**Background**

We maintain HVDC converter stations and build our own field equipment. Nobody may enter a valve hall while the valves are live, so faults there go unseen between outages. We need a wheeled inspection robot that patrols the hall floor and shows our operators what they can't go and look at.

**Goals**

- Patrol for 8 hours on a charge, at 3 km/h or more on open floor.
- Take a thermal picture (at least 320 x 240 pixels) and a Full HD picture (at least 20x zoom) of the same spot, in any direction round the robot and from 80° below level to 80° above.
- Return to a stored view within 0.2°.
- Give the operator an overview while the detail cameras work, live over the station's Wi-Fi.
- Clear dust and drips from the zoom camera's view without a visit.
- On touching anything, stop, and still be able to back away unaided.
- One stop button cuts every drive. A stranded robot can be pushed by hand and can't drive off meanwhile.

**Constraints**

- 60 robots a year. A mid-priced product: cost counts, but a failure inside a live hall costs more.
- Passes gaps 600 mm wide and barriers 450 mm high, and turns round in a 1.2 m aisle wherever its cameras point.
- Crosses 15 mm steps at trench covers.
- 50 kg at most, so that two people can lift it.
- −20 to 55 °C, dust, dripping water, and strong electric and magnetic fields.
- Uses our 25.6 V battery system and existing dock. The dock has two sprung fingers, 56 mm apart and 135 mm above the floor, which reach 20 mm past the robot's end and give 29.2 V at 10 A. Contacts on the robot must be dead away from the dock.
- Battery and drives can be reached with ordinary hand tools.

# The design

## Loads from a hall floor

I budget 45 kg, so 441 N, or 110 N a wheel. Two cases size the drive:

- **Turning on the spot.** With friction of 0.7, the tyres resist with 0.7 × 441 × 0.184 m = 57 N·m. Over a 448 mm track that is 127 N a side, or 12.7 N·m on a 100 mm wheel radius.
- **A 15 mm step.** A 200 mm wheel needs a push of 0.62 times its load, or 137 N for the front pair. The rear pair can push with 0.7 × 221 = 155 N, and the front wheels also pull.

## Four choices that fix the layout

| Choice | Taken | Why the others lose |
|---|---|---|
| Steering | Four fixed wheels, skid steered | Car steering with a 368 mm wheelbase and the outer wheel turned 35° needs a circle of 2 × 368 / sin 35° = 1,283 mm. A 60 mm castor, all that fits under the floor, needs 1.7 times its load to climb 15 mm |
| Wheel motors | One gearmotor a side, belt to the second axle | Four motors would put two 183 mm bodies end to end in 176 mm |
| Camera head | A pod on each side of the drive housing | One 168 mm box on top of the housing would stand at 342 + 168 = 510 mm when looking up |
| Holding the view | Worm drives | A geared motor with a brake needs current to release it and more length |

The two gearmotors lie diagonally, right front and left rear, with the battery between them. Both sides then share their pieces.

## Wheels that scrub sideways

Each gearmotor gives 18 N·m rated at 100 rpm and 36 N·m peak. That covers 12.7 N·m and gives 1.05 m/s. An Oldham coupling keeps wheel loads off the gearhead. A 20 mm toothed belt on equal 32-tooth pulleys drives the other axle.

The 17 mm axle runs in two 6003 bearings whose middles are 20 mm apart. In a turn, 77 N at the tread and 110 N of weight 33 mm outboard give 11.3 N·m, so the outer bearing carries about 680 N from the wheel, with the belt's pull on top. Its static rating is above 3 kN. At 36 N·m, the 14 mm core under the key seat sees 16T/πd³ = 67 MPa in quenched and tempered 42CrMo4; bending and fatigue at the key seat and circlip groove have yet to be worked out.

## A head that looks up without growing tall

The tilt axis is 307 mm above the floor. The thermal pod has a germanium window, since glass stops long-wave infrared. The zoom camera has a flush glass pane that a wiper can cross.

Pan and tilt use the same drive: a NEMA 17 stepper, a 2:1 belt and a single-start worm on a 48-tooth bronze wheel. At a cautious 30 % efficiency its peak is 0.28 × 96 × 0.3 = 8 N·m, and I rate it at half that. The pods, an estimated 3 kg hung 9 mm below the axis, ask for 0.26 N·m. The lead angle of 4.8° holds while mesh friction stays above about 0.08, so the motors can sleep if it does: greased bronze can slide more easily when shaken, which has to be tested.

Mesh play of 0.03 mm at 24 mm radius is 0.07°. A 14-bit encoder on each worm wheel reads steps of 0.02°, past the belt and worm. The carriers shift in oversize holes to set the mesh.

## Eight hours from 25.6 V

Mean draw is an estimated 108 W. Eight hours from nine tenths of a charge need 108 × 8 / 0.9 = 960 Wh. A 40 Ah lithium iron phosphate pack holds 1,024 Wh; 30 Ah would fall short. An ideal diode keeps the rear contacts dead off the dock.

## Touch, stop, back away

Safety edges span both ends. A pressed edge blocks only its own direction of travel, in hardware, so the robot can reverse. The edge is 17 mm deep. At half a g, stopping takes 9 mm from 0.3 m/s but 112 mm from full speed, so the controller slows the robot to 0.3 m/s near obstacles that the sensors see. There, 10 ms of reaction adds 3 mm; what they miss is hit faster than the edge can absorb, so their blind spots have to be found and covered.

The stop button opens one rail on which all seven drives depend: two for the wheels, and pan, tilt, wiper, dome pan and dome tilt. A key switch releases the wheel brakes and opens the servo driver's safe-torque-off input. For a flat battery, a socket below that switch takes a 24 V pack, which comes with the robot and feeds the brakes alone: a diode in each feed keeps its current off the battery.

## Pieces and processes at 60 a year

At this volume, sheet, plate and bar work beats tooling. Only the hood, the pod section and the rim halves earn a tool.

| Pieces | Material | Process and what it asks |
|---|---|---|
| Tub, deck, cover sides and front, bumper carriers | 5052 sheet | Laser cut, bent or rolled; the tub wall is one strip with R40 corners |
| Rails, cross members, motor plates | 6061 plate, 8 mm | Laser cut, then bored and tapped; flat outlines |
| Axle housings, wheel hubs, pan hub, tilt caps | 6061 | Turned |
| Axles; worms | 42CrMo4; 16MnCr5 | Turned and ground; worms case hardened |
| Pan spindle, tilt shaft | 303 stainless | Turned, ground; bored for leads |
| Rim halves | 5052, 3 mm | Spun; both halves alike |
| Hood | ASA | Vacuum formed with 2° draft, then routed |
| Rear caps | PA12 | Powder printed; no tool for a handed pair |
| Head housing, foot, lids, face plates, worm carriers, shield box | 6061 | Milled |
| Pod shells | 6063 | Extruded, with screw bosses in the section |
| Gaskets; wiper arm | Silicone or NBR; 304 | Laser cut |

Gearmotors, bearings, seals, belts, worm wheels, cameras, scanner, computer and battery are bought.

## Leads through two turning joints

Tub cables run beside the battery through grommets in the cross members, above the belts. The head's leads pass under the deck, up the hollow spindle and through an 18-way slip ring, so pan never has to unwind. Pod leads run inside the tilt shaft's 14 mm bore. The control board sits in a milled metal box, with conductive foam round its leads.

## Building and opening it

The frame is screwed together and lowered into the welded tub. Then come axle units, belts, gearmotors, bumpers, electrics and battery. The head is built on the bench and screwed to the deck. The deck goes on, followed by pods, electronics tray, cover, hood and wheels.

For service, take off the hood and rear caps, unplug the tub's leads and undo eight M5 screws. The deck lifts by its handles with the head and scanner, which opens drives and battery.

## Check against the brief

The further edges, the pods' skin, the wiper's wider swing, the lining of hood and rear caps, and the battery's heater with its charge switch, all asked for below, aren't in the model that follows; its release waits for them, and for your answer on the hidden views.

| Target | Verdict |
|---|---|
| 8 h | 8.5 h estimated for a new, warm battery; what cold and age leave has to be worked out, then tested |
| 3 km/h | Met: 3.8 km/h |
| Thermal and zoom pictures | Met: 384 x 288 for 320 x 240; Full HD, 30x for 20x. The lenses are 230 mm apart, so at full zoom the head turns a little between the two pictures |
| Any direction, ±80° | Partly missed: pan is endless and tilt ±90°, but the hood, 306 mm high, hides the level view aft from lenses at 290 mm, and the deck hides steep views down. The robot has to turn or move for those. Lenses above the 404 mm dome would lift the housing's top to 342 + 114 = 456 mm, too tall for the barrier: will you accept this? |
| 0.2° return | Mesh play and encoder step make 0.09°; the robot's own heading error comes on top and has to be tested |
| Overview, Wi-Fi | Dome camera and two whips; range to be tested |
| Clear zoom view | Nearly the whole window wiped: the wiper swings 110°, and its lip, if straight, then lies 23.7 mm from the middle of a clear opening of 23 mm radius. Bent by the pane, it trails by up to 1.5 mm and can miss 0.8 mm, so the swing has to grow to 115°. Even with a straight lip, 100° would leave about 4 mm at the lower edge unwiped (4 mm at 26 mm from its pivot is 9°). How well it clears dry dust is to be tested |
| Stop on touch, back away | Partly missed: only the bumpers, 70 to 97 mm up, feel a touch, not the sides, the head or the ends above; backing away to be tested. The sides and the deck's ends need safety edges and the pods a soft touch-sensing skin, wired so that the robot can still drive clear. Near obstacles it must go slowly enough to stop within the skin's give; how the skin fits round panes and wiper, and past the hood, is still to be worked out |
| Stop button; pushing by hand | Stop button met. Pushing: the brakes need current to release, so without the socket a robot with a flat battery would stay locked. A 2 Ah pack there holds 48 Wh and frees the brakes for 1.7 h at 28 W, twice their mean draw; how hard the robot is to push is to be tested |
| 600 mm gap | 542 mm as drawn. With 20 mm edges on the sides it can grow to 582 mm, which leaves 9 mm a side: to be checked once they are laid out |
| 450 mm barrier | Met: 404 mm |
| 1.2 m aisle | Met: 1.03 m swept at the worst head angle |
| 15 mm step | Holds on paper; to be tested |
| 50 kg | 45 kg budgeted, without the further edges, skin, lining and heater, which must fit in the other 5 kg; to be weighed |
| −20 to 55 °C | Partly missed: this battery type shouldn't be charged below freezing, and nothing warms it. A switch in the charging line must hold the charge off until a heater run from the dock has done so; the heater's power and place have to be worked out, as does the heat in the closed tub and cover at 55 °C. The rest is to be tested |
| Dust, drips, fields | To be tested; foam seams won't stop jets, and the plastic hood and rear caps shield nothing: they need a conductive lining joined to the deck. We need your field strengths for the test |
| Dock | Met: contacts 56 mm apart and 135 mm up lie 10 mm inside the bumper's end, and the fingers reach 20 mm |
| Hand-tool access | Met: hex keys undo the 16 screws of hood, caps and deck |
| Cost | Not costed; needs prices for 60 a year before release |

These weak spots stay open:

- With the head turned, a pod can reach 96 mm past the front bumper and touch first. The controller turns the head ahead near obstacles, but even then the camera pod ends 2 mm past the bumper when level and about 11 mm when tilted partly up. The pods' skin has to cover both cases.
- The laser scanner looks aft, so the depth sensor is the only ranging sensor that looks ahead. While people can be in the hall, a limit, still to be set in the servo driver, has to hold the robot to 0.2 m/s. Braking from that takes 4 mm and every 10 ms of reaction adds 2 mm, so the whole stop has to be measured against the edge's travel.
- The worm drives have no slip clutch. A 50 N push on a pod's front at its outer edge, 160 mm from the pan axis, puts 8 / 0.024 = 333 N on the wheel's teeth. A hard knock can damage them: their strength has to be worked out, and a slip clutch added if it falls short.

design.py (build123d, millimetres) builds the pieces and their assembly, and ends with product, the parts list, where each made piece names the folder of its shop programs. Its other words: bodies: what moves as one, the first standing still; joins: how the copies of a body hold; joints: a tree, each at 0 in the pose drawn; couples: gears, screws, belts and cables; rolls: how it runs on the floor; cables: drawn only; order: each copy with the way it comes from, and how far; show: about six seconds of the product at work; along: threaded on before the wire is fixed; yearly: how many are made in a year; spec: the ratings, loads, sizes and flows of such a product; drives: what moves each axis; tools: tool points with their payload. Part 1 of 5:

FILE: design.py
"""Wheeled valve hall inspection robot: skid-steered chassis, two-pod pan-tilt head, dome camera and laser scanner.

The head end is -y, the robot's left is +x, and the origin lies on the floor amid the wheels.
"""
import math

from build123d import *


# ---------------------------------------------------------------- threads and fits
PITCH = {3: 0.5, 4: 0.7, 5: 0.8, 6: 1.0, 8: 1.25}
TAP_DRILL = {3: 2.5, 4: 3.3, 5: 4.2, 6: 5.0, 8: 6.8}
CLEAR = {3: 3.4, 4: 4.5, 5: 5.5, 6: 6.6}  # ISO 273 medium
SUNK_HEAD = 2.24  # ISO 10642, times the thread
SLIP = 0.03  # comes off a shaft or spigot that slides into its bore
TIGHT = 0.01  # goes on a shaft under a bearing's inner ring (k5)
SNUG = 0.02  # comes off an aluminium seat round a bearing's outer ring (N7)
LEAD_IN = 0.5
SPIGOT_CORD, SPIGOT_GROOVE = 1.5, (2, 1.15)  # an O-ring on a spigot, and its groove's width and depth
SEAL_GRIP, SEAL_LIP = 0.1, 0.3  # a shaft seal's rim and lip stand so far into bore and shaft
CLINCH_HOLE, DECK_CLINCH_HOLE = 5.4, 6.4  # for self-clinching nuts M4 and M5
WASHER_T = 0.5  # ISO 7089 M3
LEAD_GROMMET, WAY_GROMMET = (3, 6, 10), (20, 26, 31)  # bore, hole and flange
KEY, KEY_SEAT, KEY_ROOM = 5, 3, 2.3  # DIN 6885: width, depth in the shaft, depth in the hub
PANEL_HOLE = 22.3  # IEC 60947-5-1 panel units
BEARINGS = {"6003": (17, 35, 10), "7006": (30, 55, 13), "6805": (25, 37, 7), "625": (5, 16, 5)}  # ISO 15: bore, outside, width

# ---------------------------------------------------------------- wheels; stations run outward from the wheel's middle
TYRE_D, TYRE_W, TREAD_BLOCKS = 200, 50, 40
WHEELBASE, TRACK = 368, 448
AXLE_Z = TYRE_D / 2
RIM_D, RIM_WELL, RIM_DEPTH, RIM_T, RIM_BORE = 128, 104, 19, 3, 30.4
RIM_CORNER, RIM_LIP = 5, 3
TYRE_GRIP = 1  # the rim's halves squeeze the bead so much on each side and stretch it
WHEEL_CIRCLE, RIM_BOLT_ROOM = 64, 11.5
REAR_WHEEL_TURN = -18
HUB_D, HUB_FLANGE_D, HUB_FLANGE_T, HUB_BACK, HUB_NOSE = 30, 79, 8, -19, 7
CAP_D, CAP_T = 42, 3
AXLE_D, COLLAR_D, AXLE_IN, AXLE_OUT = 17, 22, -104, 6.5
OUTER_BEARING, INNER_BEARING, AXLE_SEAL = -38, -58, -27.5
CLIP_D, CLIP_W, CLIP_AT = 16.2, 1.1, -59.2  # DIN 471 groove
OUTER_KEY, INNER_KEY = (-6.5, 20), (-84, 36)  # middle and length
AXLE_HOUSING_D, AXLE_FLANGE_D, AXLE_CIRCLE = 44, 70, 56
AXLE_GASKET, SQUEEZE = 0.5, 0.8  # a flat gasket closes to four fifths
PULLEY_TEETH, PULLEY_D, PULLEY_W, PULLEY_AT = 32, 49.8, 25, -86  # HTD 5M
BELT_W, BELT_T = 20, 1.7
IDLER_D, IDLER_BORE, IDLER_L, IDLER_HEX = 32, 22, 42, 24
IDLER_AT, IDLER_THROW = (-130, 8), -5  # beyond the battery's end, where a key reaches its screw; the eccentric gives 907 to 916 of belt
COUPLING_D, COUPLING_L, COUPLING_SCREW = 44, 44, 8
GEARMOTOR_SQ, GEARMOTOR_L, GEARMOTOR_X = 60, 183, 88
GEARMOTOR_PILOT, GEARMOTOR_CIRCLE, GEARMOTOR_SHAFT = 50, 70, 14  # 60 mm servo flange

# ---------------------------------------------------------------- tub, frame and deck
TUB_W, TUB_L, TUB_Y, TUB_R, TUB_T = 380, 822, 11, 40, 2
TUB_Z, TUB_TOP = 64, 179
FLOOR_Z = TUB_Z + TUB_T
TUB_FRONT, TUB_REAR = TUB_Y - TUB_L / 2, TUB_Y + TUB_L / 2
WALL_AT = (TUB_W - TRACK) / 2
FRONT_WINDOW, SIDE_WINDOW, WINDOW_Z, SIDE_WINDOW_Y = (82, 43), (10, 28), 145, -340
PANE_T, PANE_LAP = 3, 5
DECK_Z, DECK_T, DECK_SKIN, DECK_OVER, DECK_EDGE = 185, 15, 4, 4, 3
DECK_LIP = 1.5  # leaves 2.5 all round the welded tub
LEAD_CLIP, LEAD_CLIP_ROOM, LEAD_CLIP_YS = (30, 14, 7.5), (20, 5), (-190, -255)  # they hold the head's leads under the deck
HATCH, HATCH_BAY, CABLE_HATCH, CABLE_HATCH_Y = (268, 202), (60, 248), (220, 86), 179
FRAME_T = 8
SHIM_W, SHIM_T = 56, 1  # cut from 0.5 to 1.5 sheet, to suit the welded tub
RAIL_X = TUB_W / 2 - TUB_T - SHIM_T - FRAME_T
RAIL_L, RAIL_LOW, RAIL_HIGH = 562, -32, 72  # from the axles' height
PAN_Y, FOOT_BOLT = -328, 55
CROSS_YS = (PAN_Y + FOOT_BOLT, -108, 108, -PAN_Y - FOOT_BOLT)  # the first lies under the rear screws of the head's foot
CROSS_H = DECK_Z - DECK_SKIN - FLOOR_Z
CROSS_BAR, CROSS_LEG_X, CROSS_LEG_W, CROSS_BELT_ROOM = 22, 97, 26, 58
CABLE_WAY_X, CABLE_WAY_Z = 140, 145  # the cross members carry the cables over the belts
CROSS_END_ZS, CROSS_TOP_XS, CROSS_FOOT_X, MOTOR_PLATE_ZS = (144, 162), (FOOT_BOLT, 165), 101, (80, 120)
MOTOR_PLATE_H = 64
BATTERY, BATTERY_TRAY_T = (256, 198, 102), 1.5
BATTERY_PLAY, BATTERY_LIP, BATTERY_GUIDE, BATTERY_STOP_W = 2, 14, (10, 25), 150  # all round in the tray; its lips, their guides' length and slope
BATTERY_TERMINALS, BATTERY_DATA_X, TERMINAL_SINK, TERMINAL_H = (10, 40, 70), -20, 34, 6  # charging plus, minus and plus
TERMINAL_Y, TERMINAL_FUSE = BATTERY[1] / 2 - 14, (18, 18, 10)
GRIP_X, GRIP, GRIP_WELL = 95, (18, 110, 11), (48, 92, 12)  # a carrying handle over a finger well on each side
BAR_W, BAR_T, BAR_SINK, PAD_T = 36, 5, 7.5, 6

# ---------------------------------------------------------------- bumpers and what the tub holds
BUMPER_Z, BUMPER_H, BUMPER_KNEE, BUMPER_WING, BUMPER_SWEEP = 70, 27, 168, 106, 28
CARRIER_T, EDGE_T, STAY_SPAN = 3, 17, (24, 86)  # a stay is bent from so far along each wing
STAY_TAB_Y, STAY_TAB_W, STAY_TAB_H = 62, 20, 21  # and screwed to the tub's side
STUD_Z = BUMPER_Z + BUMPER_H / 2
STUD_XS, FRONT_LEAD_X, REAR_LEAD_AT = (-135, -45, 45, 135), 100, (-165, 385)
BRACKET_W, BRACKET_H, BRACKET_FOOT, BRACKET_T = 44, 102, 32, 3
SENSOR_PITCH, SENSOR_DEEP, SENSOR_BACK = 32, 20, 27  # the last from the tub's outside
DROP_SENSORS = ((-80, -375), (80, 395))
# bought units: size, place, tapped holes in the underside
DRIVER = ((150, 80, 32), (-70, 342), ((-65, -30), (65, -30), (65, 30), (-65, 30)))
CONTACTOR = ((54, 40, 50), (50, 330), ((-21, 0), (21, 0)))
LOGIC_FUSE, CHARGE_DIODE = [((50, 22, 22), at, ((-19, 0), (19, 0))) for at in ((135, 352), (45, 372))]
UNIT_THREAD = 12
DRIVER_STUDS, CONTACTOR_STUDS, BRANCH_STUDS, ISOLATOR_STUDS = 140, 28, 24, 22  # their terminals stand so far apart
SPEAKER = ((60, 60, 22), (85, -335), ((-24, -24), (24, 24)))
SIDE_UNITS_AT = ((322, 140), (364, 140), (333, 103))  # isolator, key switch and brake socket: in the left wall, in the lee of wheel and bumper
CHARGE_Z, CHARGE_PITCH = 135, 56
CONTACT_D, CONTACT_T, CONTACT_L, CONTACT_THREAD, INSULATOR = 24, 4, 28, 20, (100, 36, 6)
THIN_NUT, LUG_T, LUG_L, LUG_BARREL = 3, 1, 18, 5.5

# ---------------------------------------------------------------- cover
COVER_W, COVER_FRONT, COVER_SEAM_Y, COVER_REAR, COVER_SEAM_Z = 364, -128, 268, 330, 260
COVER_T, COVER_FLANGE, COVER_LEDGE = 3, 29, 23
COVER_BOLT_YS = (-72, 60, 235)
FOAM_W, FOAM_GRIP, FOAM_CREST = 4, 1, 4.2  # the hood's seal: its width, how far the hood presses it, its height on the ledge
SCANNER_GAP, SCANNER_FOAM, CAP_GAP, CAP_FOAM = 1.5, (2, 8), 0.7, 1  # two more seams and the foam that fills them
SILL_W, SILL_GAP, SILL_FOAM = COVER_W - 2 * COVER_FLANGE, 1.4, 2  # between the sides' feet the cover's front stands on foam
HOOD_TOP, HOOD_CROWN_Y, HOOD_ARC, HOOD_BROW, HOOD_CORNER = 306, 215, 1450, 3, 9
HOOD_EDGE, HOOD_DRAFT = 6, 2
HOOD_SHEET, HOOD_T, HOOD_TRIM, HOOD_HOLE = 4, 2.9, 12, 5.5  # the sheet thins as it is drawn; wide holes let it grow
HOOD_SEAT, SCREW_SEAT_D, NUT_SEAT_D = 2.3, 12, 34  # the wall is spot-faced from inside where screws and nuts bear
HOOD_FRONT_SCREW, HOOD_REAR_SCREW, DIMPLE = (130, -113), (110, 256), (9, 21, 10)
FLUTES, FLUTE_PITCH, FLUTE_FIRST, FLUTE_X, FLUTE_L, FLUTE_R, FLUTE_DEEP = 15, 15, -96, 140, 52, 6, 0.5
CAP_PROUD, CAP_CORNER, CAP_EDGE, CAP_FOOT, CAP_WALL = 2, 15, 6, 14, 3
CAP_BOLT_XS = (100, 150)
HANDLE_L, HANDLE_OUT, HANDLE_H, HANDLE_SPLAY, HANDLE_LEG, HANDLE_BAR = 206, 52, 26, 16, 18, 14
HANDLE_Y, HANDLE_Z = 26, 233
ANTENNA_Y, ANTENNA_Z, ANTENNA_OUT, ANTENNA_H = -111, 202, 41, 170
DOME_Y, DOME_Z, DOME_D, DOME_BALL, DOME_BALL_Z = 53, 305, 184, 81, 58
DOME_RIM_SCREW = 170
DOME_CIRCLE, DOME_HOLE, DOME_PAN, DOME_TILT, PEDESTAL = 130, 44, -51, 24, (20, 27)
BEACON_X, BEACON_Y, BEACON_D = 140, 202, 52
SCANNER_W, SCANNER_Y, SCANNER_L, SCANNER_H, SCANNER_BACK, SCANNER_SEAM = 158, 242, 162, 195, 58, 20
SCANNER_BOLTS = ((-55, 20), (55, 20), (55, 130), (-55, 130))
TRAY, TRAY_Y, TRAY_T, TRAY_BOLT = (300, 232), 5, 2, (142, 85)
COMPUTER = ((120, 100, 44), (-74, -42), ((-45, -38), (45, -38), (45, 38), (-45, 38)))
SWITCH = ((96, 56, 26), (-80, 84), ((-38, 0), (38, 0)))
RADIO = ((84, 50, 24), (80, 92), ((-32, -2), (32, -2)))
SHIELD, SHIELD_AT, SHIELD_WALL, SHIELD_FLOOR, SHIELD_LID = (140, 110, 44), (62, -22), 4, 3, 2
SHIELD_SCREW, PLUG_PITCH, NOTCH_W, NOTCH_DEEP = (65, 50), 12.5, 96, 7
CLAMP_STRIP = (95, SHIELD_WALL, 2.5)  # foam above and below the leads
CONTROL_BOARD, CONTROL_HOLE, CONTROL_PLUG_Y, SPACER_L, BOARD_T = (124, 92), (57, 41), 39, 12, 1.6

# ---------------------------------------------------------------- head; heights are taken from the tilt axis
TILT_Z, PAN, TILT = 307, -21, 12
FOOT_SQ, FOOT_T, FOOT_BOSS, FOOT_H = 124, 5, 96, 23
GUSSET_AT, GUSSET_T, GUSSET_TOE, GUSSET_LAND, GUSSET_ANGLE = 22, 3, 59.5, 1.5, 30
FOOT_RING, FOOT_GROOVE, PAN_SEAL = (63, 2), (2.7, 1.55), (65, 80, 8)
HEAD_W, HEAD_D, HEAD_H, HEAD_TOP, HEAD_R = 128, 82, 127, 35, 5
HEAD_MID, HEAD_BOTTOM = HEAD_TOP - HEAD_H / 2, HEAD_TOP - HEAD_H
HEAD_WALL, HEAD_INNER_R, WEB_Y, WEB_T = 9, 9.5, -26, 4
RECESS, RECESS_Z, RECESS_DEEP = (60, 42), -63, 3
LID_FLANGE, LID_T, LID_PANEL, LID_SCALLOP = 4.5, 7.5, (120, 119), 7
LID_SCREWS = [(s * x, z) for s in (-1, 1) for x, z in ((25, 59), (25, -59), (59.5, 30.5), (59.5, -45.5))]
GASKET_T = 1
GASKET_GAP = GASKET_T * SQUEEZE
SPINDLE_PILOT, SPINDLE_FLANGE, SPINDLE_CIRCLE, SPINDLE_BORE, SPINDLE_RELIEF = 26, 52, 43, 15.5, 22.6
SPINDLE_Z = DECK_Z + FOOT_T - TILT_Z
PAN_BEARINGS = (-110, -95)
PAN_SHIM = (30.1, 42, PAN_BEARINGS[1] - PAN_BEARINGS[0] - BEARINGS["7006"][2])  # between the inner rings, chosen for a light preload
PAN_HUB_FLANGE, PAN_HUB_T, PAN_HUB_CIRCLE = 88, 5, 77
MODULE, WHEEL_TEETH, WHEEL_FACE, WHEEL_BORE, WHEEL_HUB = 1, 48, 8, 28, (37, 7)
WORM_D, WORM_THREAD, WORM_SPAN, WORM_NOSE, BACKLASH = 12, 20, 21, 45, 0.03
WORM_CENTRES = (MODULE * WHEEL_TEETH + WORM_D) / 2
WORM_LEAD = math.pi * MODULE  # 4.8 degrees, which locks
PAN_WHEEL_Z = PAN_BEARINGS[1] + BEARINGS["7006"][2] + WHEEL_HUB[1] + WHEEL_FACE / 2
SPINDLE_TOP = PAN_WHEEL_Z + WHEEL_FACE / 2 + 8
TILT_WHEEL_X = 1
WORM_BLOCK, WORM_BLOCK_BACK, WORM_BLOCK_SPINE, WORM_BLOCK_BOLT, WORM_GAP = (26.5, 20, 52), -16.5, -13, (-10.5, 6.5), (19, 36)
WORM_SHIM = 0.3  # chosen in steps of 0.05 to take up the worm's end float
WORM_BLOCK_R, WORM_HOLE, WORM_BACK_OFF = 2, 13, 5.8  # a worm comes into mesh from so far back
WEB_HOLE = 3.8  # leaves room to set the mesh and the belts' tension
ENCODER_RING, RING_PILOT_H, ENCODER_GAP = (39, 48, 3), 1, 0.3  # bore, outside and thickness; the wheel's pilot for it; the air gap
READER_W, READER_Z = 16, -WHEEL_FACE / 2 - ENCODER_RING[2] - ENCODER_GAP
READER_BOLTS = [(WORM_BLOCK_SPINE, y) for y in (-4.2, 4.2)]
STEPPER_SQ, STEPPER_L, STEPPER_BOLT, STEPPER_PILOT, STEPPER_AT = 42, 34, 15.5, 22, (33, -36.5)  # NEMA 17
STEPPER_SHAFT, SHAFT_RELIEF = 20, (12, 1.5)  # the lids are relieved over the shafts' ends
GT2_SMALL, GT2_LARGE, GT2_Y = 16, 32, -32  # teeth, and the pulleys' back face
PILLARS = ((-45, 19), (45, 19), (-45, -71))
HEAD_BOARD, BOARD_SPACER = (102, 104), 3
LEAD_SLOT, LEAD_ROWS, LEAD_LOOP = 8, (-48.5, -34, -19.5), 13  # leads come through the board and loop over to their plugs
RING_SLOT = 15  # passes the slip ring's plug, 11.8 x 4.5
RING_DRIVER_Z = SPINDLE_TOP + 3.5
TILT_CAP_D, TILT_CAP_FLANGE, TILT_CAP_T, TILT_CAP_CIRCLE, TILT_SEAL = 44, 62, 5, 53, (25, 33, 4)
PAN_RING, TILT_RING, POD_RING = 62, 41, (20.2, 23.9, 1.5)  # two O-rings' bores, and the DIN 7603 ring under each pod
TILT_BORE, TILT_END_D, TILT_THREAD, TILT_FLAT, TILT_HALF, TILT_WINDOW = 14, 20, 9, 9, 81, (32, 22, 10)
TILT_FLAT_RELIEF = 1  # a flat runs so far under the sealing ring, so that the pod seats on the ring alone
POD_NUT, POD_NUT_THREAD, POD_NUT_HOLE, POD_NUT_HEX = (28, 13), 7.5, (19, 9), 10.1
STOP_R, STOP_ANGLE, STOP_PIN, PIN_HOLE = 35, 101, (4, 10), 3.98
POD_W, POD_H, POD_L, POD_R, POD_X, POD_DROP = 90, 100, 154, 8, 115, 9
POD_WALL, POD_INNER_WALL, POD_SCREW, POD_PORT = 2.5, 5, (38, 44), 12.2
FACE_T, FACE_EDGE, FACE_COUNTERBORE = 8, 2, (6.2, 3.2)
BACK_T, POD_GASKET_LAND = 4, (3, 4)  # the gasket reaches so far in from the pod's sides, and from its top and bottom
LENS_Z, CAMERA_PANE, THERMAL_PANE, GLASS_T = -8, 51, 47, 2
GLASS_GAP, GLASS_LEDGE, CAPSULE_HOLE = 0.2, 2.5, 5.1
LAMP_X, LAMP_Z, LAMP_D, LIGHT_SENSOR_AT, MICROPHONE_AT = 17.5, 31, 19, (0, 38), (31, 23)
LAMP_BOARD, LAMP_BOLT = (68, 17), 29.5
WIPER_AT, WIPER_L, WIPER_W, WIPER_T, WIPER_PARK, WIPER_LIFT = (-26, -31), 63, 9, 2, 15, 4
WIPER_PRESS = 0.5  # the blade's lip is bent so far by the pane
SLED_W, SLED_L, SLED_H, SLED_T, SLED_Z = 42, 108, 27, 3, -39
SLED_BOLT_X, SLED_BOLT_YS, SLED_BACK_Z = 15, (-20, 20, 55), -20

# ================================================================ features
UP, DOWN, AFT, FORE, LEFT, RIGHT = (0, 0, 1), (0, 0, -1), (0, 1, 0), (0, -1, 0), (1, 0, 0), (-1, 0, 0)
ON_BASE = (Align.CENTER, Align.CENTER, Align.MIN)
CUT = Mode.SUBTRACT


def polar(r, angle):
    return r * math.cos(math.radians(angle)), r * math.sin(math.radians(angle))


def circle_of(d, count, z=0, start=0):
    return [(*polar(d / 2, start + k * 360 / count), z) for k in range(count)]


def corners(x, y, z=0):
    return [(-x, -y, z), (x, -y, z), (x, y, z), (-x, y, z)]


def level(z):
    return Plane.XY.offset(z)


def facing_fore(y):
    """Sketch x and y are x and z; it extrudes toward -y."""
    return Plane.XZ.offset(-y)


def facing_left(x):
    """Sketch x and y are y and z; it extrudes toward +x."""
    return Plane.YZ.offset(x)


def slab(plane, w, h, t, r=0, at=((0, 0),), mode=Mode.ADD):
    """Extrudes rectangles with corner radius r."""
    with BuildSketch(plane) as sketch:
        with Locations(*at):
            if not r:
                Rectangle(w, h)
            elif 2 * r == min(w, h):
                SlotOverall(max(w, h), min(w, h), rotation=90 * (h > w))
            else:
                RectangleRounded(w, h, r)
    extrude(sketch.sketch, t, dir=plane.z_dir, mode=mode)


def outline(points):
    """A face through (x, y) or (x, y, corner radius)."""
    with BuildSketch() as sketch:
        Polygon(*[p[:2] for p in points], align=None)
        for x, y, r in (p for p in points if p[2:] and p[2]):
            fillet(sketch.vertices().sort_by_distance((x, y, 0))[0], r)
    return sketch.sketch


def prism(plane, points, t, mode=Mode.ADD):
    extrude(plane * outline(points), t, dir=plane.z_dir, mode=mode)


def turn(points, mode=Mode.ADD):
    """Revolves (radius, z) points about z."""
    revolve(Plane.XZ * outline(points), Axis.Z, mode=mode)


def rod(points, way, d, length, mode=Mode.ADD):
    with Locations(*[Plane(p, z_dir=way) for p in points]):
        Cylinder(d / 2, length, align=ON_BASE, mode=mode)


def hole(points, way, d, depth):
    rod(points, way, d, depth, CUT)


def blind_thread(points, way, size, depth):
    hole(points, way, size, depth)
    hole(points, way, TAP_DRILL[size], depth + 3 * PITCH[size])


def countersunk(points, way, size, depth):
    hole(points, way, CLEAR[size], depth)
    head = SUNK_HEAD * size
    with Locations(*[Plane(p, z_dir=way) for p in points]):
        Cone(head / 2, CLEAR[size] / 2, (head - CLEAR[size]) / 2, align=ON_BASE, mode=CUT)


def hexagon(z, across_flats, t, mode=Mode.ADD):
    prism(level(z), [polar(across_flats / math.sqrt(3), 60 * k) for k in range(6)], t, mode)


def ring_groove(r, z):
    """Up a spigot: the groove of its O-ring, whose middle is z."""
    w, depth = SPIGOT_GROOVE
    return [(r, z - w / 2), (r - depth, z - w / 2), (r - depth, z + w / 2), (r, z + w / 2)]


def lead_in(point, way, d):
    with Locations(Plane(point, z_dir=way)):
        Cone(d / 2 + LEAD_IN, d / 2, LEAD_IN, align=ON_BASE, mode=CUT)


def key_seat(shaft_d, middle, length):
    slab(facing_left(shaft_d / 2 - KEY_SEAT), KEY, length, KEY, KEY / 2, [(0, middle)], CUT)


def keyway(bore_d, z0, z1, room=KEY_ROOM):
    reach = bore_d / 2 + room
    slab(level(z0), reach, KEY, z1 - z0, at=[(reach / 2, 0)], mode=CUT)


def bent_angle(u, v, t):
    """Section of sheet bent square at an inside radius of t: the outside corner is the origin, the legs reach to u and v."""
    a, b = math.copysign(t, u), math.copysign(t, v)
    return [(0, 0, 2 * t), (u, 0), (u, b), (a, b, t), (a, v), (0, v)]


def moved(points, du, dv):
    return [(p[0] + du, p[1] + dv, *p[2:]) for p in points]


def belt_line(wheels, grow):
    """The face inside a belt that runs anticlockwise round (x, y, radius); a roller on its back has a negative radius."""
    wheels = [(x, y, r + grow) for x, y, r in wheels]
    leave = [math.degrees(math.atan2(b[1] - a[1], b[0] - a[0]) - math.acos((a[2] - b[2]) / math.dist(a[:2], b[:2]))) for a, b in zip(wheels, wheels[1:] + wheels[:1])]
    rim = lambda wheel, angle: Vector(wheel[:2]) + Vector(polar(wheel[2], angle))
    with BuildSketch() as sketch:
        with BuildLine():
            for k, wheel in enumerate(wheels):
                wrap = (leave[k] - leave[k - 1]) % 360 - 360 * (wheel[2] < 0)
                ThreePointArc(*[rim(wheel, leave[k - 1] + wrap * share) for share in (0, 0.5, 1)])
                Line(rim(wheel, leave[k]), rim(wheels[(k + 1) % len(wheels)], leave[k]))
        make_face()
    return sketch.sketch


# ================================================================ standard parts
def make_screw(standard, d, length):
    socket = {3: 2.5, 4: 3, 5: 4, 6: 5}[d] if standard == "ISO4762" else {3: 2, 4: 2.5, 5: 3, 6: 4}[d]
    r, tip = d / 2, [(0, -length), (d / 2 - 0.12 * d, -length), (d / 2, 0.12 * d - length)]
    with BuildPart() as screw:
        if standard == "ISO4762":
            head, top = {3: 5.5, 4: 7, 5: 8.5, 6: 10}[d] / 2, d
            turn([*tip, (r, 0), (head, 0), (head, 0.9 * top), (0.9 * head, top), (0, top)])
        elif standard == "ISO7380":
            head, top = {3: 5.7, 4: 7.6, 5: 9.5, 6: 10.5}[d] / 2, 0.55 * d
            turn([*tip, (r, 0), (head, 0), (head, 0.15 * top), (0.8 * head, 0.65 * top), (0.5 * head, top), (0, top)])
        elif standard == "ISO10642":
            head, top = SUNK_HEAD * r, 0
            turn([*tip, (r, r - head), (head, 0), (0, 0)])
        else:
            socket, top = r, 0
            turn([*tip, (r, 0), (0, 0)])
        hexagon(top, socket, -0.4 * d, CUT)
    return screw.part


def make_nut(d, across_flats, t, collar=0):
    with BuildPart() as nut:
        hexagon(0, across_flats, t)
        if collar:
            rod([(0, 0, t)], UP, 0.9 * across_flats, collar)
        hole([(0, 0, 0)], UP, d, t + collar)
    return nut.part


def make_ring(bore, d, t):
    with BuildPart() as ring:
        rod([(0, 0, 0)], UP, d, t)
        hole([(0, 0, 0)], UP, bore, t)
    return ring.part


def make_pin(d, length, lead=0.3):
    with BuildPart() as pin:
        turn([(0, 0), (d / 2 - lead, 0), (d / 2, lead), (d / 2, length - lead), (d / 2 - lead, length), (0, length)])
    return pin.part


def make_spacer(length):
    """Hexagonal, tapped M3 through."""
    return make_nut(3, 5.5, length)


def make_insert(d, length):
    with BuildPart() as insert:
        rod([(0, 0, 0)], DOWN, d + 1, length)
        hole([(0, 0, 0)], DOWN, d, length)
    return insert.part


def make_clinch_nut(d, shank, body):  # the body stands on the sheet
    with BuildPart() as nut:
        turn([(d / 2, -0.9), (shank / 2, -0.9), (shank / 2, 0), (body / 2, 0), (body / 2, 2), (d / 2, 2)])
    return nut.part


def make_disc(d, t):
    with BuildPart() as disc:
        rod([(0, 0, 0)], UP, d, t)
    return disc.part


def make_inner_ring(name):
    bore, d, w = BEARINGS[name]
    r, land = bore / 2, (bore + 0.32 * (d - bore)) / 2
    with BuildPart() as ring:
        turn([(r, 0.3), (r + 0.3, 0), (land, 0), (land, w), (r + 0.3, w), (r, w - 0.3)])
    return ring.part


def make_outer_ring(name):
    """With its balls and shields."""
    bore, d, w = BEARINGS[name]
    inside, land = (bore + 0.32 * (d - bore)) / 2 + 0.05, (d - 0.3 * (d - bore)) / 2
    with BuildPart() as ring:
        turn([(inside, 0.3), (land, 0.3), (land, 0), (d / 2 - 0.3, 0), (d / 2, 0.3), (d / 2, w - 0.3), (d / 2 - 0.3, w), (land, w), (land, w - 0.3), (inside, w - 0.3)])
    return ring.part


def make_lip_seal(bore, d, w):
    """DIN 3760; the open side is z = 0."""
    lip, rim = bore / 2 - SEAL_LIP, d / 2 + SEAL_GRIP
    with BuildPart() as seal:
        turn([(rim - 1, 0), (rim, 0), (rim, w), (lip + 0.8, w), (lip, 0.4 * w), (lip, 0.3 * w), (lip + 1.6, 0.3 * w), (lip + 1.8, w - 1), (rim - 1, w - 1)])
    return seal.part


def make_o_ring(bore, cord):
    with BuildPart() as ring:
        Torus((bore + cord) / 2, cord / 2)
    return ring.part


def make_key(length):
    with BuildPart() as key:
        slab(facing_left(0), KEY, length, KEY, KEY / 2)
    return key.part


def make_circlip():
    with BuildPart() as clip:
        turn([(CLIP_D / 2, 0), (CLIP_D / 2 + 2.3, 0), (CLIP_D / 2 + 2.3, 1), (CLIP_D / 2, 1)])
        slab(level(0), 4, 9, 1, 1.5, [(CLIP_D / 2 + 2.2, 0)])
        slab(level(0), 8, 1.5, 1, at=[(CLIP_D / 2 + 2, 0)], mode=CUT)
        hole([(CLIP_D / 2 + 2.2, s * 2.6, 0) for s in (-1, 1)], UP, 1.7, 1)
    return clip.part


def make_locknut(thread, d, t):
    """ISO 2982 KM."""
    with BuildPart() as nut:
        turn([(thread / 2, 0), (d / 2 - 1, 0), (d / 2, 1), (d / 2, t - 1), (d / 2 - 1, t), (thread / 2, t)])
        with PolarLocations(d / 2, 4):
            Box(4, 4, t, align=ON_BASE, mode=CUT)
    return nut.part


def make_grommet(sizes, t):
    bore, neck, flange = [d / 2 for d in sizes]
    with BuildPart() as grommet:
        turn([(bore, -1.5), (flange, -1.5), (flange, 0), (neck, 0), (neck, t), (flange, t), (flange, t + 1.5), (bore, t + 1.5)])
    return grommet.part


def make_ring_terminal():  # M6; the barrel points to +y
    with BuildPart() as lug:
        rod([(0, 0, 0)], UP, 12, LUG_T)
        slab(level(0), LUG_BARREL - 1, LUG_L, LUG_T, at=[(0, LUG_L / 2)])
        rod([(0, LUG_L, LUG_BARREL / 2 + 0.1)], FORE, LUG_BARREL, 8)
        hole([(0, 0, 0)], UP, 6.4, LUG_T)
    return lug.part


# ================================================================ wheel and axle
HUB_PROFILE = [(AXLE_D / 2, HUB_BACK + LEAD_IN), (AXLE_D / 2 + LEAD_IN, HUB_BACK), (HUB_D / 2 - LEAD_IN, HUB_BACK), (HUB_D / 2, HUB_BACK + LEAD_IN),
               (HUB_D / 2, -RIM_T - HUB_FLANGE_T), (HUB_FLANGE_D / 2 - LEAD_IN, -RIM_T - HUB_FLANGE_T), (HUB_FLANGE_D / 2, LEAD_IN - RIM_T - HUB_FLANGE_T),
               (HUB_FLANGE_D / 2, -RIM_T - LEAD_IN), (HUB_FLANGE_D / 2 - LEAD_IN, -RIM_T), (HUB_D / 2, -RIM_T), (HUB_D / 2, HUB_NOSE - LEAD_IN),
               (HUB_D / 2 - LEAD_IN, HUB_NOSE), (AXLE_D / 2 + LEAD_IN, HUB_NOSE), (AXLE_D / 2, HUB_NOSE - LEAD_IN)]
CAP_PROFILE = [(CLEAR[6] / 2, 0), (CAP_D / 2, 0), (CAP_D / 2, CAP_T - 1), (CAP_D / 2 - 1, CAP_T), (CLEAR[6] / 2, CAP_T)]
COLLAR_AT = OUTER_BEARING + BEARINGS["6003"][2]
AXLE_END, AXLE_SEAT = (AXLE_D - SLIP) / 2, (AXLE_D + TIGHT) / 2
AXLE_PROFILE = [(0, AXLE_IN), (AXLE_END - 1, AXLE_IN), (AXLE_END, AXLE_IN + 1), (AXLE_END, CLIP_AT), (CLIP_D / 2, CLIP_AT), (CLIP_D / 2, CLIP_AT + CLIP_W),
                (AXLE_SEAT, CLIP_AT + CLIP_W), (AXLE_SEAT, COLLAR_AT), (COLLAR_D / 2 - LEAD_IN, COLLAR_AT), (COLLAR_D / 2, COLLAR_AT + 1), (COLLAR_D / 2, HUB_BACK - 1),
                (COLLAR_D / 2 - LEAD_IN, HUB_BACK), (AXLE_END, HUB_BACK), (AXLE_END, AXLE_OUT - LEAD_IN), (AXLE_END - LEAD_IN, AXLE_OUT), (0, AXLE_OUT)]
AXLE_THREAD = 12
FLANGE_AT, SEAT_R, NOSE_AT = WALL_AT + AXLE_GASKET * SQUEEZE, (BEARINGS["6003"][1] - SNUG) / 2, AXLE_SEAL + 7
SPIGOT_R = (AXLE_HOUSING_D - SLIP) / 2
AXLE_HOUSING_PROFILE = [(SEAT_R, INNER_BEARING + LEAD_IN), (SEAT_R + LEAD_IN, INNER_BEARING), (SPIGOT_R - 1, INNER_BEARING), (SPIGOT_R, INNER_BEARING + 1), (SPIGOT_R, FLANGE_AT),
                        (AXLE_FLANGE_D / 2, FLANGE_AT), (AXLE_FLANGE_D / 2, COLLAR_AT - LEAD_IN), (AXLE_FLANGE_D / 2 - LEAD_IN, COLLAR_AT), (SPIGOT_R - 1, COLLAR_AT),
                        (SPIGOT_R - 1, NOSE_AT - LEAD_IN), (SPIGOT_R - 1 - LEAD_IN, NOSE_AT), (SEAT_R + LEAD_IN, NOSE_AT), (SEAT_R, NOSE_AT - LEAD_IN), (SEAT_R, OUTER_BEARING),
                        (SEAT_R - 2, OUTER_BEARING), (SEAT_R - 2, INNER_BEARING + BEARINGS["6003"][2]), (SEAT_R, INNER_BEARING + BEARINGS["6003"][2])]


def make_tyre():
    r, w, bead, side = TYRE_D / 2, TYRE_W / 2, RIM_WELL / 2 + RIM_T - TYRE_GRIP, RIM_DEPTH + TYRE_GRIP
    with BuildPart() as tyre:
        with BuildSketch(Plane.XZ):
            with BuildLine():
                Polyline((RIM_D / 2 + 1, side), (bead + RIM_LIP, side), (bead, side - RIM_LIP), (bead, 0))
                ThreePointArc((RIM_D / 2 + 1, side), (r - 22, w), (r - 6.5, w - 7))
                TangentArc((r, 0), (r - 6.5, w - 7), tangent=(0, 1))
                mirror(about=Plane.XZ)
            make_face()
            with Locations((r, -5), (r, 5)):
                Rectangle(5, 1.6, mode=CUT)
            with Locations((r - 14, 2.6 - w), (r - 14, w - 2.6)):  # a rib round each sidewall
                Circle(1.2)
        revolve(axis=Axis.Z)
        # shoulder sipes, and the notches that make the two grooves zigzag
        for s, start in ((1, 0), (-1, 180 / TREAD_BLOCKS)):
            with Locations((0, 0, s * (w - 6))), PolarLocations(r - 2.5, TREAD_BLOCKS, start):
                Box(9.6, 2, 14, rotation=(0, -s * 42, 0), mode=CUT)
            with Locations((0, 0, s * 5)), PolarLocations(r, TREAD_BLOCKS, start + 180 / TREAD_BLOCKS):
                Box(4.4, 3.4, 3.4, rotation=(45, 0, 0), mode=CUT)
    return tyre.part


def make_rim_half():
    well = RIM_WELL / 2
    with BuildPart() as rim:
        turn([(RIM_BORE / 2, 0), (well + RIM_T, 0, RIM_CORNER + RIM_T), (well + RIM_T, RIM_DEPTH, RIM_LIP), (RIM_D / 2, RIM_DEPTH),
              (RIM_D / 2, RIM_DEPTH + RIM_T), (well, RIM_DEPTH + RIM_T, RIM_LIP + RIM_T), (well, RIM_T, RIM_CORNER), (RIM_BORE / 2, RIM_T)])
        hole(circle_of(WHEEL_CIRCLE, 4, RIM_T), DOWN, CLEAR[5], RIM_T)
        hole(circle_of(WHEEL_CIRCLE, 4, RIM_T, 45), DOWN, CLEAR[6], RIM_T)
    return rim.part


def make_wheel_hub():
    with BuildPart() as hub:
        turn(HUB_PROFILE)
        keyway(AXLE_D, HUB_BACK, HUB_NOSE)
        hole(circle_of(WHEEL_CIRCLE, 4, -RIM_T), DOWN, 5, HUB_FLANGE_T)
        hole(circle_of(WHEEL_CIRCLE, 4, -RIM_T, 45), DOWN, RIM_BOLT_ROOM, HUB_FLANGE_T)
    return hub.part


def make_hub_cap():
    with BuildPart() as cap:
        turn(CAP_PROFILE)
    return cap.part


def make_axle():
    with BuildPart() as axle:
        turn(AXLE_PROFILE)
        blind_thread([(0, 0, AXLE_OUT)], DOWN, 6, AXLE_THREAD)
        key_seat(AXLE_D, *OUTER_KEY)
        key_seat(AXLE_D, *INNER_KEY)
    return axle.part


def make_axle_housing():
    with BuildPart() as housing:
        turn(AXLE_HOUSING_PROFILE)
        hole(circle_of(AXLE_CIRCLE, 4, COLLAR_AT, 45), DOWN, CLEAR[5], COLLAR_AT - FLANGE_AT)
    return housing.part


SPACER_W = OUTER_BEARING - INNER_BEARING - BEARINGS["6003"][2]
AXLE_SPACER_PROFILE = [(AXLE_D / 2 + 0.1 + LEAD_IN, 0), (COLLAR_D / 2, 0), (COLLAR_D / 2, SPACER_W), (AXLE_D / 2 + 0.1 + LEAD_IN, SPACER_W), (AXLE_D / 2 + 0.1, SPACER_W - LEAD_IN), (AXLE_D / 2 + 0.1, LEAD_IN)]


def make_axle_spacer():  # between the inner rings, so that the axle isn't pressed in through the balls
    with BuildPart() as spacer:
        turn(AXLE_SPACER_PROFILE)
    return spacer.part


def make_axle_gasket():
    with BuildPart() as gasket:
        rod([(0, 0, 0)], UP, AXLE_FLANGE_D, AXLE_GASKET)
        hole([(0, 0, 0)], UP, AXLE_HOUSING_D + 0.6, AXLE_GASKET)
        hole(circle_of(AXLE_CIRCLE, 4, 0, 45), UP, CLEAR[5], AXLE_GASKET)
    return gasket.part


def make_axle_shim():  # stands on the tub's floor between rail and wall; x is upward
    low, high = FLOOR_Z - AXLE_Z, RAIL_HIGH + 3
    with BuildPart() as shim:
        slab(level(0), high - low, SHIM_W, SHIM_T, 4, [((high + low) / 2, 0)])
        hole([(0, 0, 0)], UP, AXLE_HOUSING_D + 1.5, SHIM_T)
        hole(circle_of(AXLE_CIRCLE, 4, 0, 45), UP, CLEAR[6], SHIM_T)
    return shim.part


def make_pulley(flange_z):  # the two pulleys of a belt have one flange each, on opposite sides
    boss = CLIP_AT - PULLEY_AT
    with BuildPart() as pulley:
        with BuildSketch():
            Circle(PULLEY_D / 2)
            with PolarLocations(PULLEY_D / 2 - 0.6, PULLEY_TEETH, 180 / PULLEY_TEETH):
                Circle(1.6, mode=CUT)
        extrude(amount=PULLEY_W)
        rod([(0, 0, flange_z)], UP, PULLEY_D + 6, 1)
        rod([(0, 0, PULLEY_W)], UP, 24, boss - PULLEY_W)
        hole([(0, 0, 0)], UP, AXLE_D, boss)
        keyway(AXLE_D, 0, boss)
        hole([(0, 0, PULLEY_W / 2)], LEFT, 5, PULLEY_D / 2)
    return pulley.part


def make_belt(wheels, t, w):  # the cord layer without its teeth
    with BuildPart() as belt:
        extrude(belt_line(wheels, t), w, dir=UP)
        extrude(belt_line(wheels, 0), w, dir=UP, mode=CUT)
    return belt.part


def make_drive_belt():
    return make_belt([(-WHEELBASE / 2, 0, PULLEY_D / 2), (WHEELBASE / 2, 0, PULLEY_D / 2), (*IDLER_AT, -IDLER_D / 2 - BELT_T)], BELT_T, BELT_W)


def make_idler_hub():
    r = IDLER_BORE / 2
    with BuildPart() as hub:
        turn([(0, 0), (r + 2, 0), (r + 2, 1), (r, 1), (r, PULLEY_W + 1), (r + 2, PULLEY_W + 1), (r + 2, PULLEY_W + 3), (0, PULLEY_W + 3)])
        hexagon(PULLEY_W + 3, IDLER_HEX, IDLER_L - PULLEY_W - 3)
        hole([(IDLER_THROW, 0, 0)], UP, CLEAR[6], IDLER_L)
    return hub.part


COUPLING_SCREWS = [(GEARMOTOR_SHAFT / 2, 0, 9), (AXLE_D / 2, 0, COUPLING_L - 9)]


def make_coupling():  # two keyed hubs and their slider as one solid
    hub, slider = 17, COUPLING_L - 34
    with BuildPart() as coupling:
        rod([(0, 0, 0), (0, 0, hub + slider)], UP, COUPLING_D, hub)
        rod([(0, 0, hub)], UP, COUPLING_D - 3, slider)
        for d, z0, z1 in ((GEARMOTOR_SHAFT, 0, COUPLING_L / 2 - 1), (AXLE_D, COUPLING_L / 2 + 1, COUPLING_L)):
            hole([(0, 0, z0)], UP, d, z1 - z0)
            keyway(d, z0, z1)
        hole(COUPLING_SCREWS, LEFT, 5, COUPLING_D / 2)
    return coupling.part


def make_gearmotor():
    with BuildPart() as case:
        slab(level(0), GEARMOTOR_SQ, GEARMOTOR_SQ, -14, 3)
        rod([(0, 0, -14)], DOWN, GEARMOTOR_SQ - 1, 42)
        slab(level(-56), GEARMOTOR_SQ, GEARMOTOR_SQ, -92, 8)
        rod([(0, 0, -148)], DOWN, GEARMOTOR_SQ - 3, GEARMOTOR_L - 148)
        slab(facing_left(GEARMOTOR_SQ / 2), 30, 22, 10, 3, [(0, -130)])
        rod([(0, 0, 0)], UP, GEARMOTOR_PILOT - SLIP, 3)
        hole([(0, 0, 3)], DOWN, GEARMOTOR_SHAFT + 3.1, 33)
        hole(circle_of(GEARMOTOR_CIRCLE, 4, 0, 45), DOWN, 5, 11)
    return case.part


def make_gearmotor_shaft():
    with BuildPart() as shaft:
        rod([(0, 0, -29.9)], UP, GEARMOTOR_SHAFT + 3, 33.9)
        rod([(0, 0, 4)], UP, GEARMOTOR_SHAFT, 21)
        slab(facing_left(0), KEY, 16, GEARMOTOR_SHAFT / 2 + KEY - KEY_SEAT, KEY / 2, [(0, 15)])
    return shaft.part


# ================================================================ tub and frame
FLOOR_BOLTS = [(s * CROSS_FOOT_X, y) for y in CROSS_YS for s in (-1, 1)]
BRACKET_BOLTS = [(-SENSOR_PITCH / 2 + 3, 21), (SENSOR_PITCH / 2 - 3, 21)]
BRACKETS = [Pos(0, TUB_FRONT + SENSOR_BACK, FLOOR_Z), *[Pos(s * (TUB_W / 2 - SENSOR_BACK), SIDE_WINDOW_Y, FLOOR_Z) * Rot(0, 0, s * 90) for s in (-1, 1)]]


def bolts_of(*units):
    return [(x + u, y + v) for _, (x, y), holes in units for u, v in holes]


FLOOR_UNIT_BOLTS = [*bolts_of(DRIVER, CONTACTOR, LOGIC_FUSE, CHARGE_DIODE, SPEAKER), *[(x + s * SENSOR_PITCH / 2, y) for x, y in DROP_SENSORS for s in (-1, 1)]]
FLOOR_BRACKET_BOLTS = [tuple((bracket * Pos(u, v)).position)[:2] for bracket in BRACKETS for u, v in BRACKET_BOLTS]


def make_tub_floor():
    with BuildPart() as floor:
        slab(level(0), TUB_W, TUB_L, TUB_T, TUB_R, [(0, TUB_Y)])
        hole(FLOOR_BOLTS, UP, CLEAR[5], TUB_T)
        hole(FLOOR_UNIT_BOLTS + FLOOR_BRACKET_BOLTS, UP, CLEAR[4], TUB_T)
        hole([REAR_LEAD_AT], UP, LEAD_GROMMET[1], TUB_T)
        hole([SPEAKER[1], *moved(circle_of(24, 6), *SPEAKER[1])], UP, 7, TUB_T)
        slab(level(0), 18, 10, TUB_T, 5, DROP_SENSORS, CUT)
    return floor.part


def make_tub_wall():
    """One strip, rolled at four corners and welded at the rear."""
    with BuildPart() as wall:
        slab(level(FLOOR_Z), TUB_W, TUB_L, TUB_TOP - FLOOR_Z, TUB_R, [(0, TUB_Y)])
        slab(level(FLOOR_Z), TUB_W - 2 * TUB_T, TUB_L - 2 * TUB_T, TUB_TOP - FLOOR_Z, TUB_R - TUB_T, [(0, TUB_Y)], CUT)
        slab(facing_fore(TUB_FRONT), *FRONT_WINDOW, -TUB_T, 3, [(0, WINDOW_Z)], CUT)
        slab(facing_left(-TUB_W / 2), *SIDE_WINDOW, TUB_W, 2, [(SIDE_WINDOW_Y, WINDOW_Z)], CUT)
        for y in (-WHEELBASE / 2, WHEELBASE / 2):
            hole([(-TUB_W / 2, y, AXLE_Z)], LEFT, AXLE_HOUSING_D + 1.5, TUB_W)
            hole([(-TUB_W / 2, y + u, AXLE_Z + v) for u, v, _ in circle_of(AXLE_CIRCLE, 4, 0, 45)], LEFT, CLEAR[6], TUB_W)
        hole([(x, TUB_FRONT, STUD_Z) for x in STUD_XS], AFT, 6.2, TUB_L)
        hole([(-TUB_W / 2, y, STUD_Z) for y in (TUB_FRONT + STAY_TAB_Y, TUB_REAR - STAY_TAB_Y)], LEFT, CLEAR[6], TUB_W)
        hole([(FRONT_LEAD_X, TUB_FRONT, STUD_Z)], AFT, LEAD_GROMMET[1], TUB_T)
        hole([(TUB_W / 2, *at) for at in SIDE_UNITS_AT], RIGHT, PANEL_HOLE, TUB_T)
        hole([(s * CHARGE_PITCH / 2, TUB_REAR, CHARGE_Z) for s in (-1, 1)], FORE, 14.5, TUB_T)
    return wall.part


def make_pane(w, h):
    with BuildPart() as pane:
        slab(level(0), w + 2 * PANE_LAP, h + 2 * PANE_LAP, PANE_T, 4)
    return pane.part


def make_front_window():
    return make_pane(*FRONT_WINDOW)


def make_side_window():
    return make_pane(*SIDE_WINDOW)


def make_rail():
    """x runs along the robot and y upward, from the middle between the axles."""
    axles = [(s * WHEELBASE / 2, 0, 0) for s in (-1, 1)]
    with BuildPart() as rail:
        slab(level(0), RAIL_L, RAIL_HIGH - RAIL_LOW, FRAME_T, 4, [(0, (RAIL_HIGH + RAIL_LOW) / 2)])
        for w, h, x, y in ((88, 76, 50, 20), (36, 76, 241, 20), (82, 22, 167, 47)):
            slab(level(0), w, h, FRAME_T, 8, [(-x, y), (x, y)], CUT)
        slab(level(0), 40, 44, FRAME_T, 8, [(124, 4)], CUT)
        hole(axles, UP, AXLE_HOUSING_D, FRAME_T)
        hole([p for x, y, _ in axles for p in moved(circle_of(AXLE_CIRCLE, 4, 0, 45), x, y)], UP, 5, FRAME_T)
        hole(moved([IDLER_AT], IDLER_THROW, 0), UP, 6, FRAME_T)
        countersunk([(y, z - AXLE_Z, FRAME_T) for y in CROSS_YS for z in CROSS_END_ZS], DOWN, 5, FRAME_T)
    return rail.part

def make_cross_member():
    """An arch that clears both belts; y runs upward from the tub's floor."""
    inner, outer = CROSS_LEG_X - CROSS_LEG_W / 2, CROSS_LEG_X + CROSS_LEG_W / 2
    half = [(inner, CROSS_H - CROSS_BAR, 15), (inner, 0), (outer, 0), (outer, CROSS_BELT_ROOM, 8), (RAIL_X - 22, CROSS_BELT_ROOM, 8),
            (RAIL_X, CROSS_BELT_ROOM + 10), (RAIL_X, CROSS_H), (BAR_W / 2 + 3, CROSS_H), (BAR_W / 2 + 3, CROSS_H - BAR_SINK, 2)]
    mid = FRAME_T / 2
    with BuildPart() as member:
        prism(level(0), half + [(-x, *rest) for x, *rest in reversed(half)], FRAME_T)
        for s in (-1, 1):
            blind_thread([(s * RAIL_X, z - FLOOR_Z, mid) for z in CROSS_END_ZS], (-s, 0, 0), 5, 10)
            blind_thread([(s * x, CROSS_H, mid) for x in CROSS_TOP_XS], FORE, 5, 10.5)
            hole([(s * CABLE_WAY_X, CABLE_WAY_Z - FLOOR_Z, 0)], UP, WAY_GROMMET[1], FRAME_T)
            blind_thread([(s * CROSS_FOOT_X, 0, mid)], AFT, 5, 10)
            countersunk([(s * (GEARMOTOR_X + mid), z - FLOOR_Z, FRAME_T) for z in MOTOR_PLATE_ZS], DOWN, 5, FRAME_T)
        hole([(0, CROSS_H - BAR_SINK, mid)], FORE, 5, CROSS_BAR - BAR_SINK)
    return member.part


def make_motor_plate():
    """The origin lies on the gearmotor's axis."""
    near, far = CROSS_YS[2] + FRAME_T / 2 - WHEELBASE / 2, CROSS_YS[3] - FRAME_T / 2 - WHEELBASE / 2
    with BuildPart() as plate:
        slab(level(0), far - near, MOTOR_PLATE_H, FRAME_T, at=[((near + far) / 2, 0)])
        slab(level(0), 32, 42, FRAME_T, 8, [(far - 33, 0)], CUT)
        slab(level(0), 26, 26, FRAME_T, 8, [(near + 23, 0)], CUT)
        hole([(0, 0, 0)], UP, GEARMOTOR_PILOT, FRAME_T)
        hole(circle_of(GEARMOTOR_CIRCLE, 4, 0, 45), UP, CLEAR[5], FRAME_T)
        for x, way in ((near, LEFT), (far, RIGHT)):
            blind_thread([(x, z - AXLE_Z, FRAME_T / 2) for z in MOTOR_PLATE_ZS], way, 5, 10)
    return plate.part


def tray_section(span):
    """Across the battery's tray: a lip on each side, whose top leans out as a guide."""
    t, (length, slope), inside = BATTERY_TRAY_T, BATTERY_GUIDE, span / 2 + BATTERY_PLAY
    knee = Vector(inside + t, BATTERY_LIP)
    tip = knee + Vector(polar(length, 90 - slope))
    back = tip + Vector(polar(t, 180 - slope))
    half = [(knee.X, 0, 2 * t), (knee.X, knee.Y, t), (tip.X, tip.Y), (back.X, back.Y), (inside, knee.Y + t * math.tan(math.radians(slope / 2)), 2 * t), (inside, t, t)]
    return half + [(-x, *rest) for x, *rest in reversed(half)]


def make_battery_tray():
    l = BATTERY[1] - 20
    with BuildPart() as tray:
        prism(facing_fore(l / 2), tray_section(BATTERY[0]), l)
        prism(facing_left(-BATTERY_STOP_W / 2), tray_section(BATTERY[1]), BATTERY_STOP_W)
        slab(level(0), 102, l - 28, BATTERY_TRAY_T, 10, [(-60, 0), (60, 0)], CUT)
    return tray.part


FUSED_POSTS = [(x, TERMINAL_Y, BATTERY[2] - TERMINAL_SINK + TERMINAL_H) for x in BATTERY_TERMINALS[::2]]


def make_battery():
    top, (wide, long, high) = BATTERY[2], GRIP
    with BuildPart() as battery:
        slab(level(0), *BATTERY, 6)
        slab(level(top), 120, 36, -TERMINAL_SINK, 4, [((BATTERY_DATA_X + BATTERY_TERMINALS[2]) / 2, TERMINAL_Y + 2)], CUT)
        slab(level(top - TERMINAL_SINK), 16, 16, TERMINAL_H, 2, [(x, TERMINAL_Y) for x in (BATTERY_DATA_X, *BATTERY_TERMINALS)])
        hole(FUSED_POSTS, DOWN, 5, 8)
        slab(level(top), *GRIP_WELL[:2], -GRIP_WELL[2], 8, [(s * GRIP_X, 0) for s in (-1, 1)], CUT)
        for s in (-1, 1):
            half = [(long / 2, top), (long / 2, top + high, 8), (0, top + high), (0, top + high - 3), (GRIP_WELL[1] / 2, top + high - 3, 5), (GRIP_WELL[1] / 2, top)]
            for end in (-1, 1):
                prism(facing_left(s * GRIP_X - wide / 2), [(end * y, *rest) for y, *rest in half], wide)
    return battery.part


def make_terminal_fuse():  # bolts on to the battery's post
    with BuildPart() as fuse:
        slab(level(0), *TERMINAL_FUSE, 2)
        hole([(0, 0, 0)], UP, CLEAR[5], TERMINAL_FUSE[2])
    return fuse.part


def make_battery_bar():
    with BuildPart() as bar:
        slab(level(0), BAR_W, 2 * CROSS_YS[2] + 14, BAR_T, 4)
        hole([(0, y, 0) for y in CROSS_YS[1:3]], UP, CLEAR[5], BAR_T)
    return bar.part


def make_battery_pad():
    with BuildPart() as pad:
        slab(level(0), BAR_W - 2, BATTERY[1] - 18, PAD_T, 3)
    return pad.part


def make_sensor_bracket():
    high = WINDOW_Z - FLOOR_Z
    with BuildPart() as bracket:
        prism(facing_left(-BRACKET_W / 2), bent_angle(BRACKET_FOOT, BRACKET_H, BRACKET_T), BRACKET_W)
        hole([(u, 0, high + v) for u, v, _ in circle_of(SENSOR_PITCH, 4)], AFT, CLEAR[4], BRACKET_T)
        hole(BRACKET_BOLTS, UP, CLINCH_HOLE, BRACKET_T)
    return bracket.part


def make_sensor(w, h):  # looks along -z
    with BuildPart() as sensor:
        slab(level(0), w, h, SENSOR_DEEP, 3)
        hole([(s * SENSOR_PITCH / 2, 0, 0) for s in (-1, 1)], UP, 4, SENSOR_DEEP)
        hole([(s * 4.5, 0, 0) for s in (-1, 1)], UP, 7, 1)
    return sensor.part


def make_unit(unit, fins=0, sockets=0, studs=0):  # a bought box of electrics
    (l, w, h), _, holes = unit
    with BuildPart() as box:
        slab(level(0), l, w, h, 3)
        hole(holes, UP, 4, UNIT_THREAD)
        if fins:
            slab(level(h), l / fins / 2, w, -7, at=[((k - (fins - 1) / 2) * l / (fins + 1), 0) for k in range(fins)], mode=CUT)
        if sockets:
            slab(facing_fore(w / 2), 12, 10, 6, at=[((k - (sockets - 1) / 2) * 16, 14) for k in range(sockets)], mode=CUT)
        if studs:
            rod([(s * studs / 2, 0, h) for s in (-1, 1)], UP, 8, 8)
    return box.part


def make_isolator():  # z = 0 is the inside of the panel
    with BuildPart() as switch:
        slab(level(0), 44, 44, -32, 6)
        rod([(0, 0, 0)], UP, 22, 10)
        slab(level(10), 7, 20, 9, 2)
        rod([(s * ISOLATOR_STUDS / 2, 0, -32) for s in (-1, 1)], DOWN, 8, 8)
    return switch.part


def make_release_switch():  # z = 0 is the inside of the panel
    with BuildPart() as switch:
        turn([(0, -30), (14, -30), (14, 0), (11, 0), (11, 10), (0, 10)])
        slab(level(10), 2, 9, -6, mode=CUT)
    return switch.part


def make_brake_socket():  # z = 0 is the inside of the panel; the cap is on
    with BuildPart() as inlet:
        turn([(0, -14), (9, -14), (9, -3), (13, -3), (13, 0), (11, 0), (11, 10), (9, 10), (9, 14), (0, 14)])
    return inlet.part


CONTACT_PROFILE = [(0, -CONTACT_L), (2.3, -CONTACT_L), (3, 0.7 - CONTACT_L), (3, 0), (CONTACT_D / 2, 0), (CONTACT_D / 2, CONTACT_T - 1), (CONTACT_D / 2 - 1, CONTACT_T), (0, CONTACT_T)]


def make_charge_contact():
    with BuildPart() as contact:
        turn(CONTACT_PROFILE)
    return contact.part


def make_charge_insulator():  # one lies on each side of the wall
    studs = [(s * CHARGE_PITCH / 2, 0, 0) for s in (-1, 1)]
    with BuildPart() as insulator:
        slab(level(0), *INSULATOR, 8)
        rod(studs, DOWN, 14, TUB_T / 2 - 0.2)
        hole([(x, y, -TUB_T) for x, y, _ in studs], UP, CLEAR[6], INSULATOR[2] + TUB_T)
    return insulator.part


def bumper_band(y0, y1, bend):
    """The bumper's plan between two depths ahead of the tub's wall."""
    def line(depth):
        knee = BUMPER_KNEE + depth * math.tan(math.radians(BUMPER_SWEEP / 2))
        tip = Vector(BUMPER_KNEE, 0) + Vector(polar(BUMPER_WING, BUMPER_SWEEP)) + Vector(polar(depth, BUMPER_SWEEP - 90))
        return [(-tip.X, tip.Y), (-knee, -depth, bend + depth), (knee, -depth, bend + depth), (tip.X, tip.Y)]
    return line(y1) + line(y0)[::-1]


def make_bumper_carrier():
    t, (near, far), leg = CARRIER_T, STAY_SPAN, 2.5 * CARRIER_T
    way = Vector(polar(1, BUMPER_SWEEP))
    wing = Plane((BUMPER_KNEE, 0, 0), x_dir=Vector(UP).cross(way), z_dir=way)
    beside_wing = lambda inward, along: tuple(wing.from_local_coords((inward, 0, along)))[:2]
    tab_x, tab_ys = TUB_W / 2 + leg, [STAY_TAB_Y + s * STAY_TAB_W / 2 for s in (1, -1)]
    with BuildPart() as carrier:
        prism(level(0), bumper_band(0, t, t), BUMPER_H)
        split(bisect_by=Plane.YZ)
        slab(wing.offset(near - t), 4 * t, 2 * leg, far - near + 2 * t, mode=CUT)
        prism(wing.offset(near), moved(bent_angle(leg, leg, t), -t, 0), far - near)
        prism(level(0), [beside_wing(leg - t, near), beside_wing(leg - t, far), beside_wing(4 * t, far), *[(tab_x, y) for y in tab_ys]], t)
        prism(facing_fore(tab_ys[0]), moved(bent_angle(leg, STAY_TAB_H, t), TUB_W / 2, 0), STAY_TAB_W)
        hole([(TUB_W / 2, STAY_TAB_Y, BUMPER_H / 2)], LEFT, CLEAR[5], t)
        mirror(about=Plane.YZ)
        hole([(x, 0, BUMPER_H / 2) for x in STUD_XS], FORE, 5, t)  # for clinch studs
        hole([(FRONT_LEAD_X, 0, BUMPER_H / 2)], FORE, LEAD_GROMMET[2] + 1, t)
    return carrier.part


def make_safety_edge():
    with BuildPart() as edge:
        prism(level(0), bumper_band(CARRIER_T, CARRIER_T + EDGE_T, CARRIER_T), BUMPER_H)
        fillet([e for e in edge.edges() if e.length > 50], 2.5)
    return edge.part
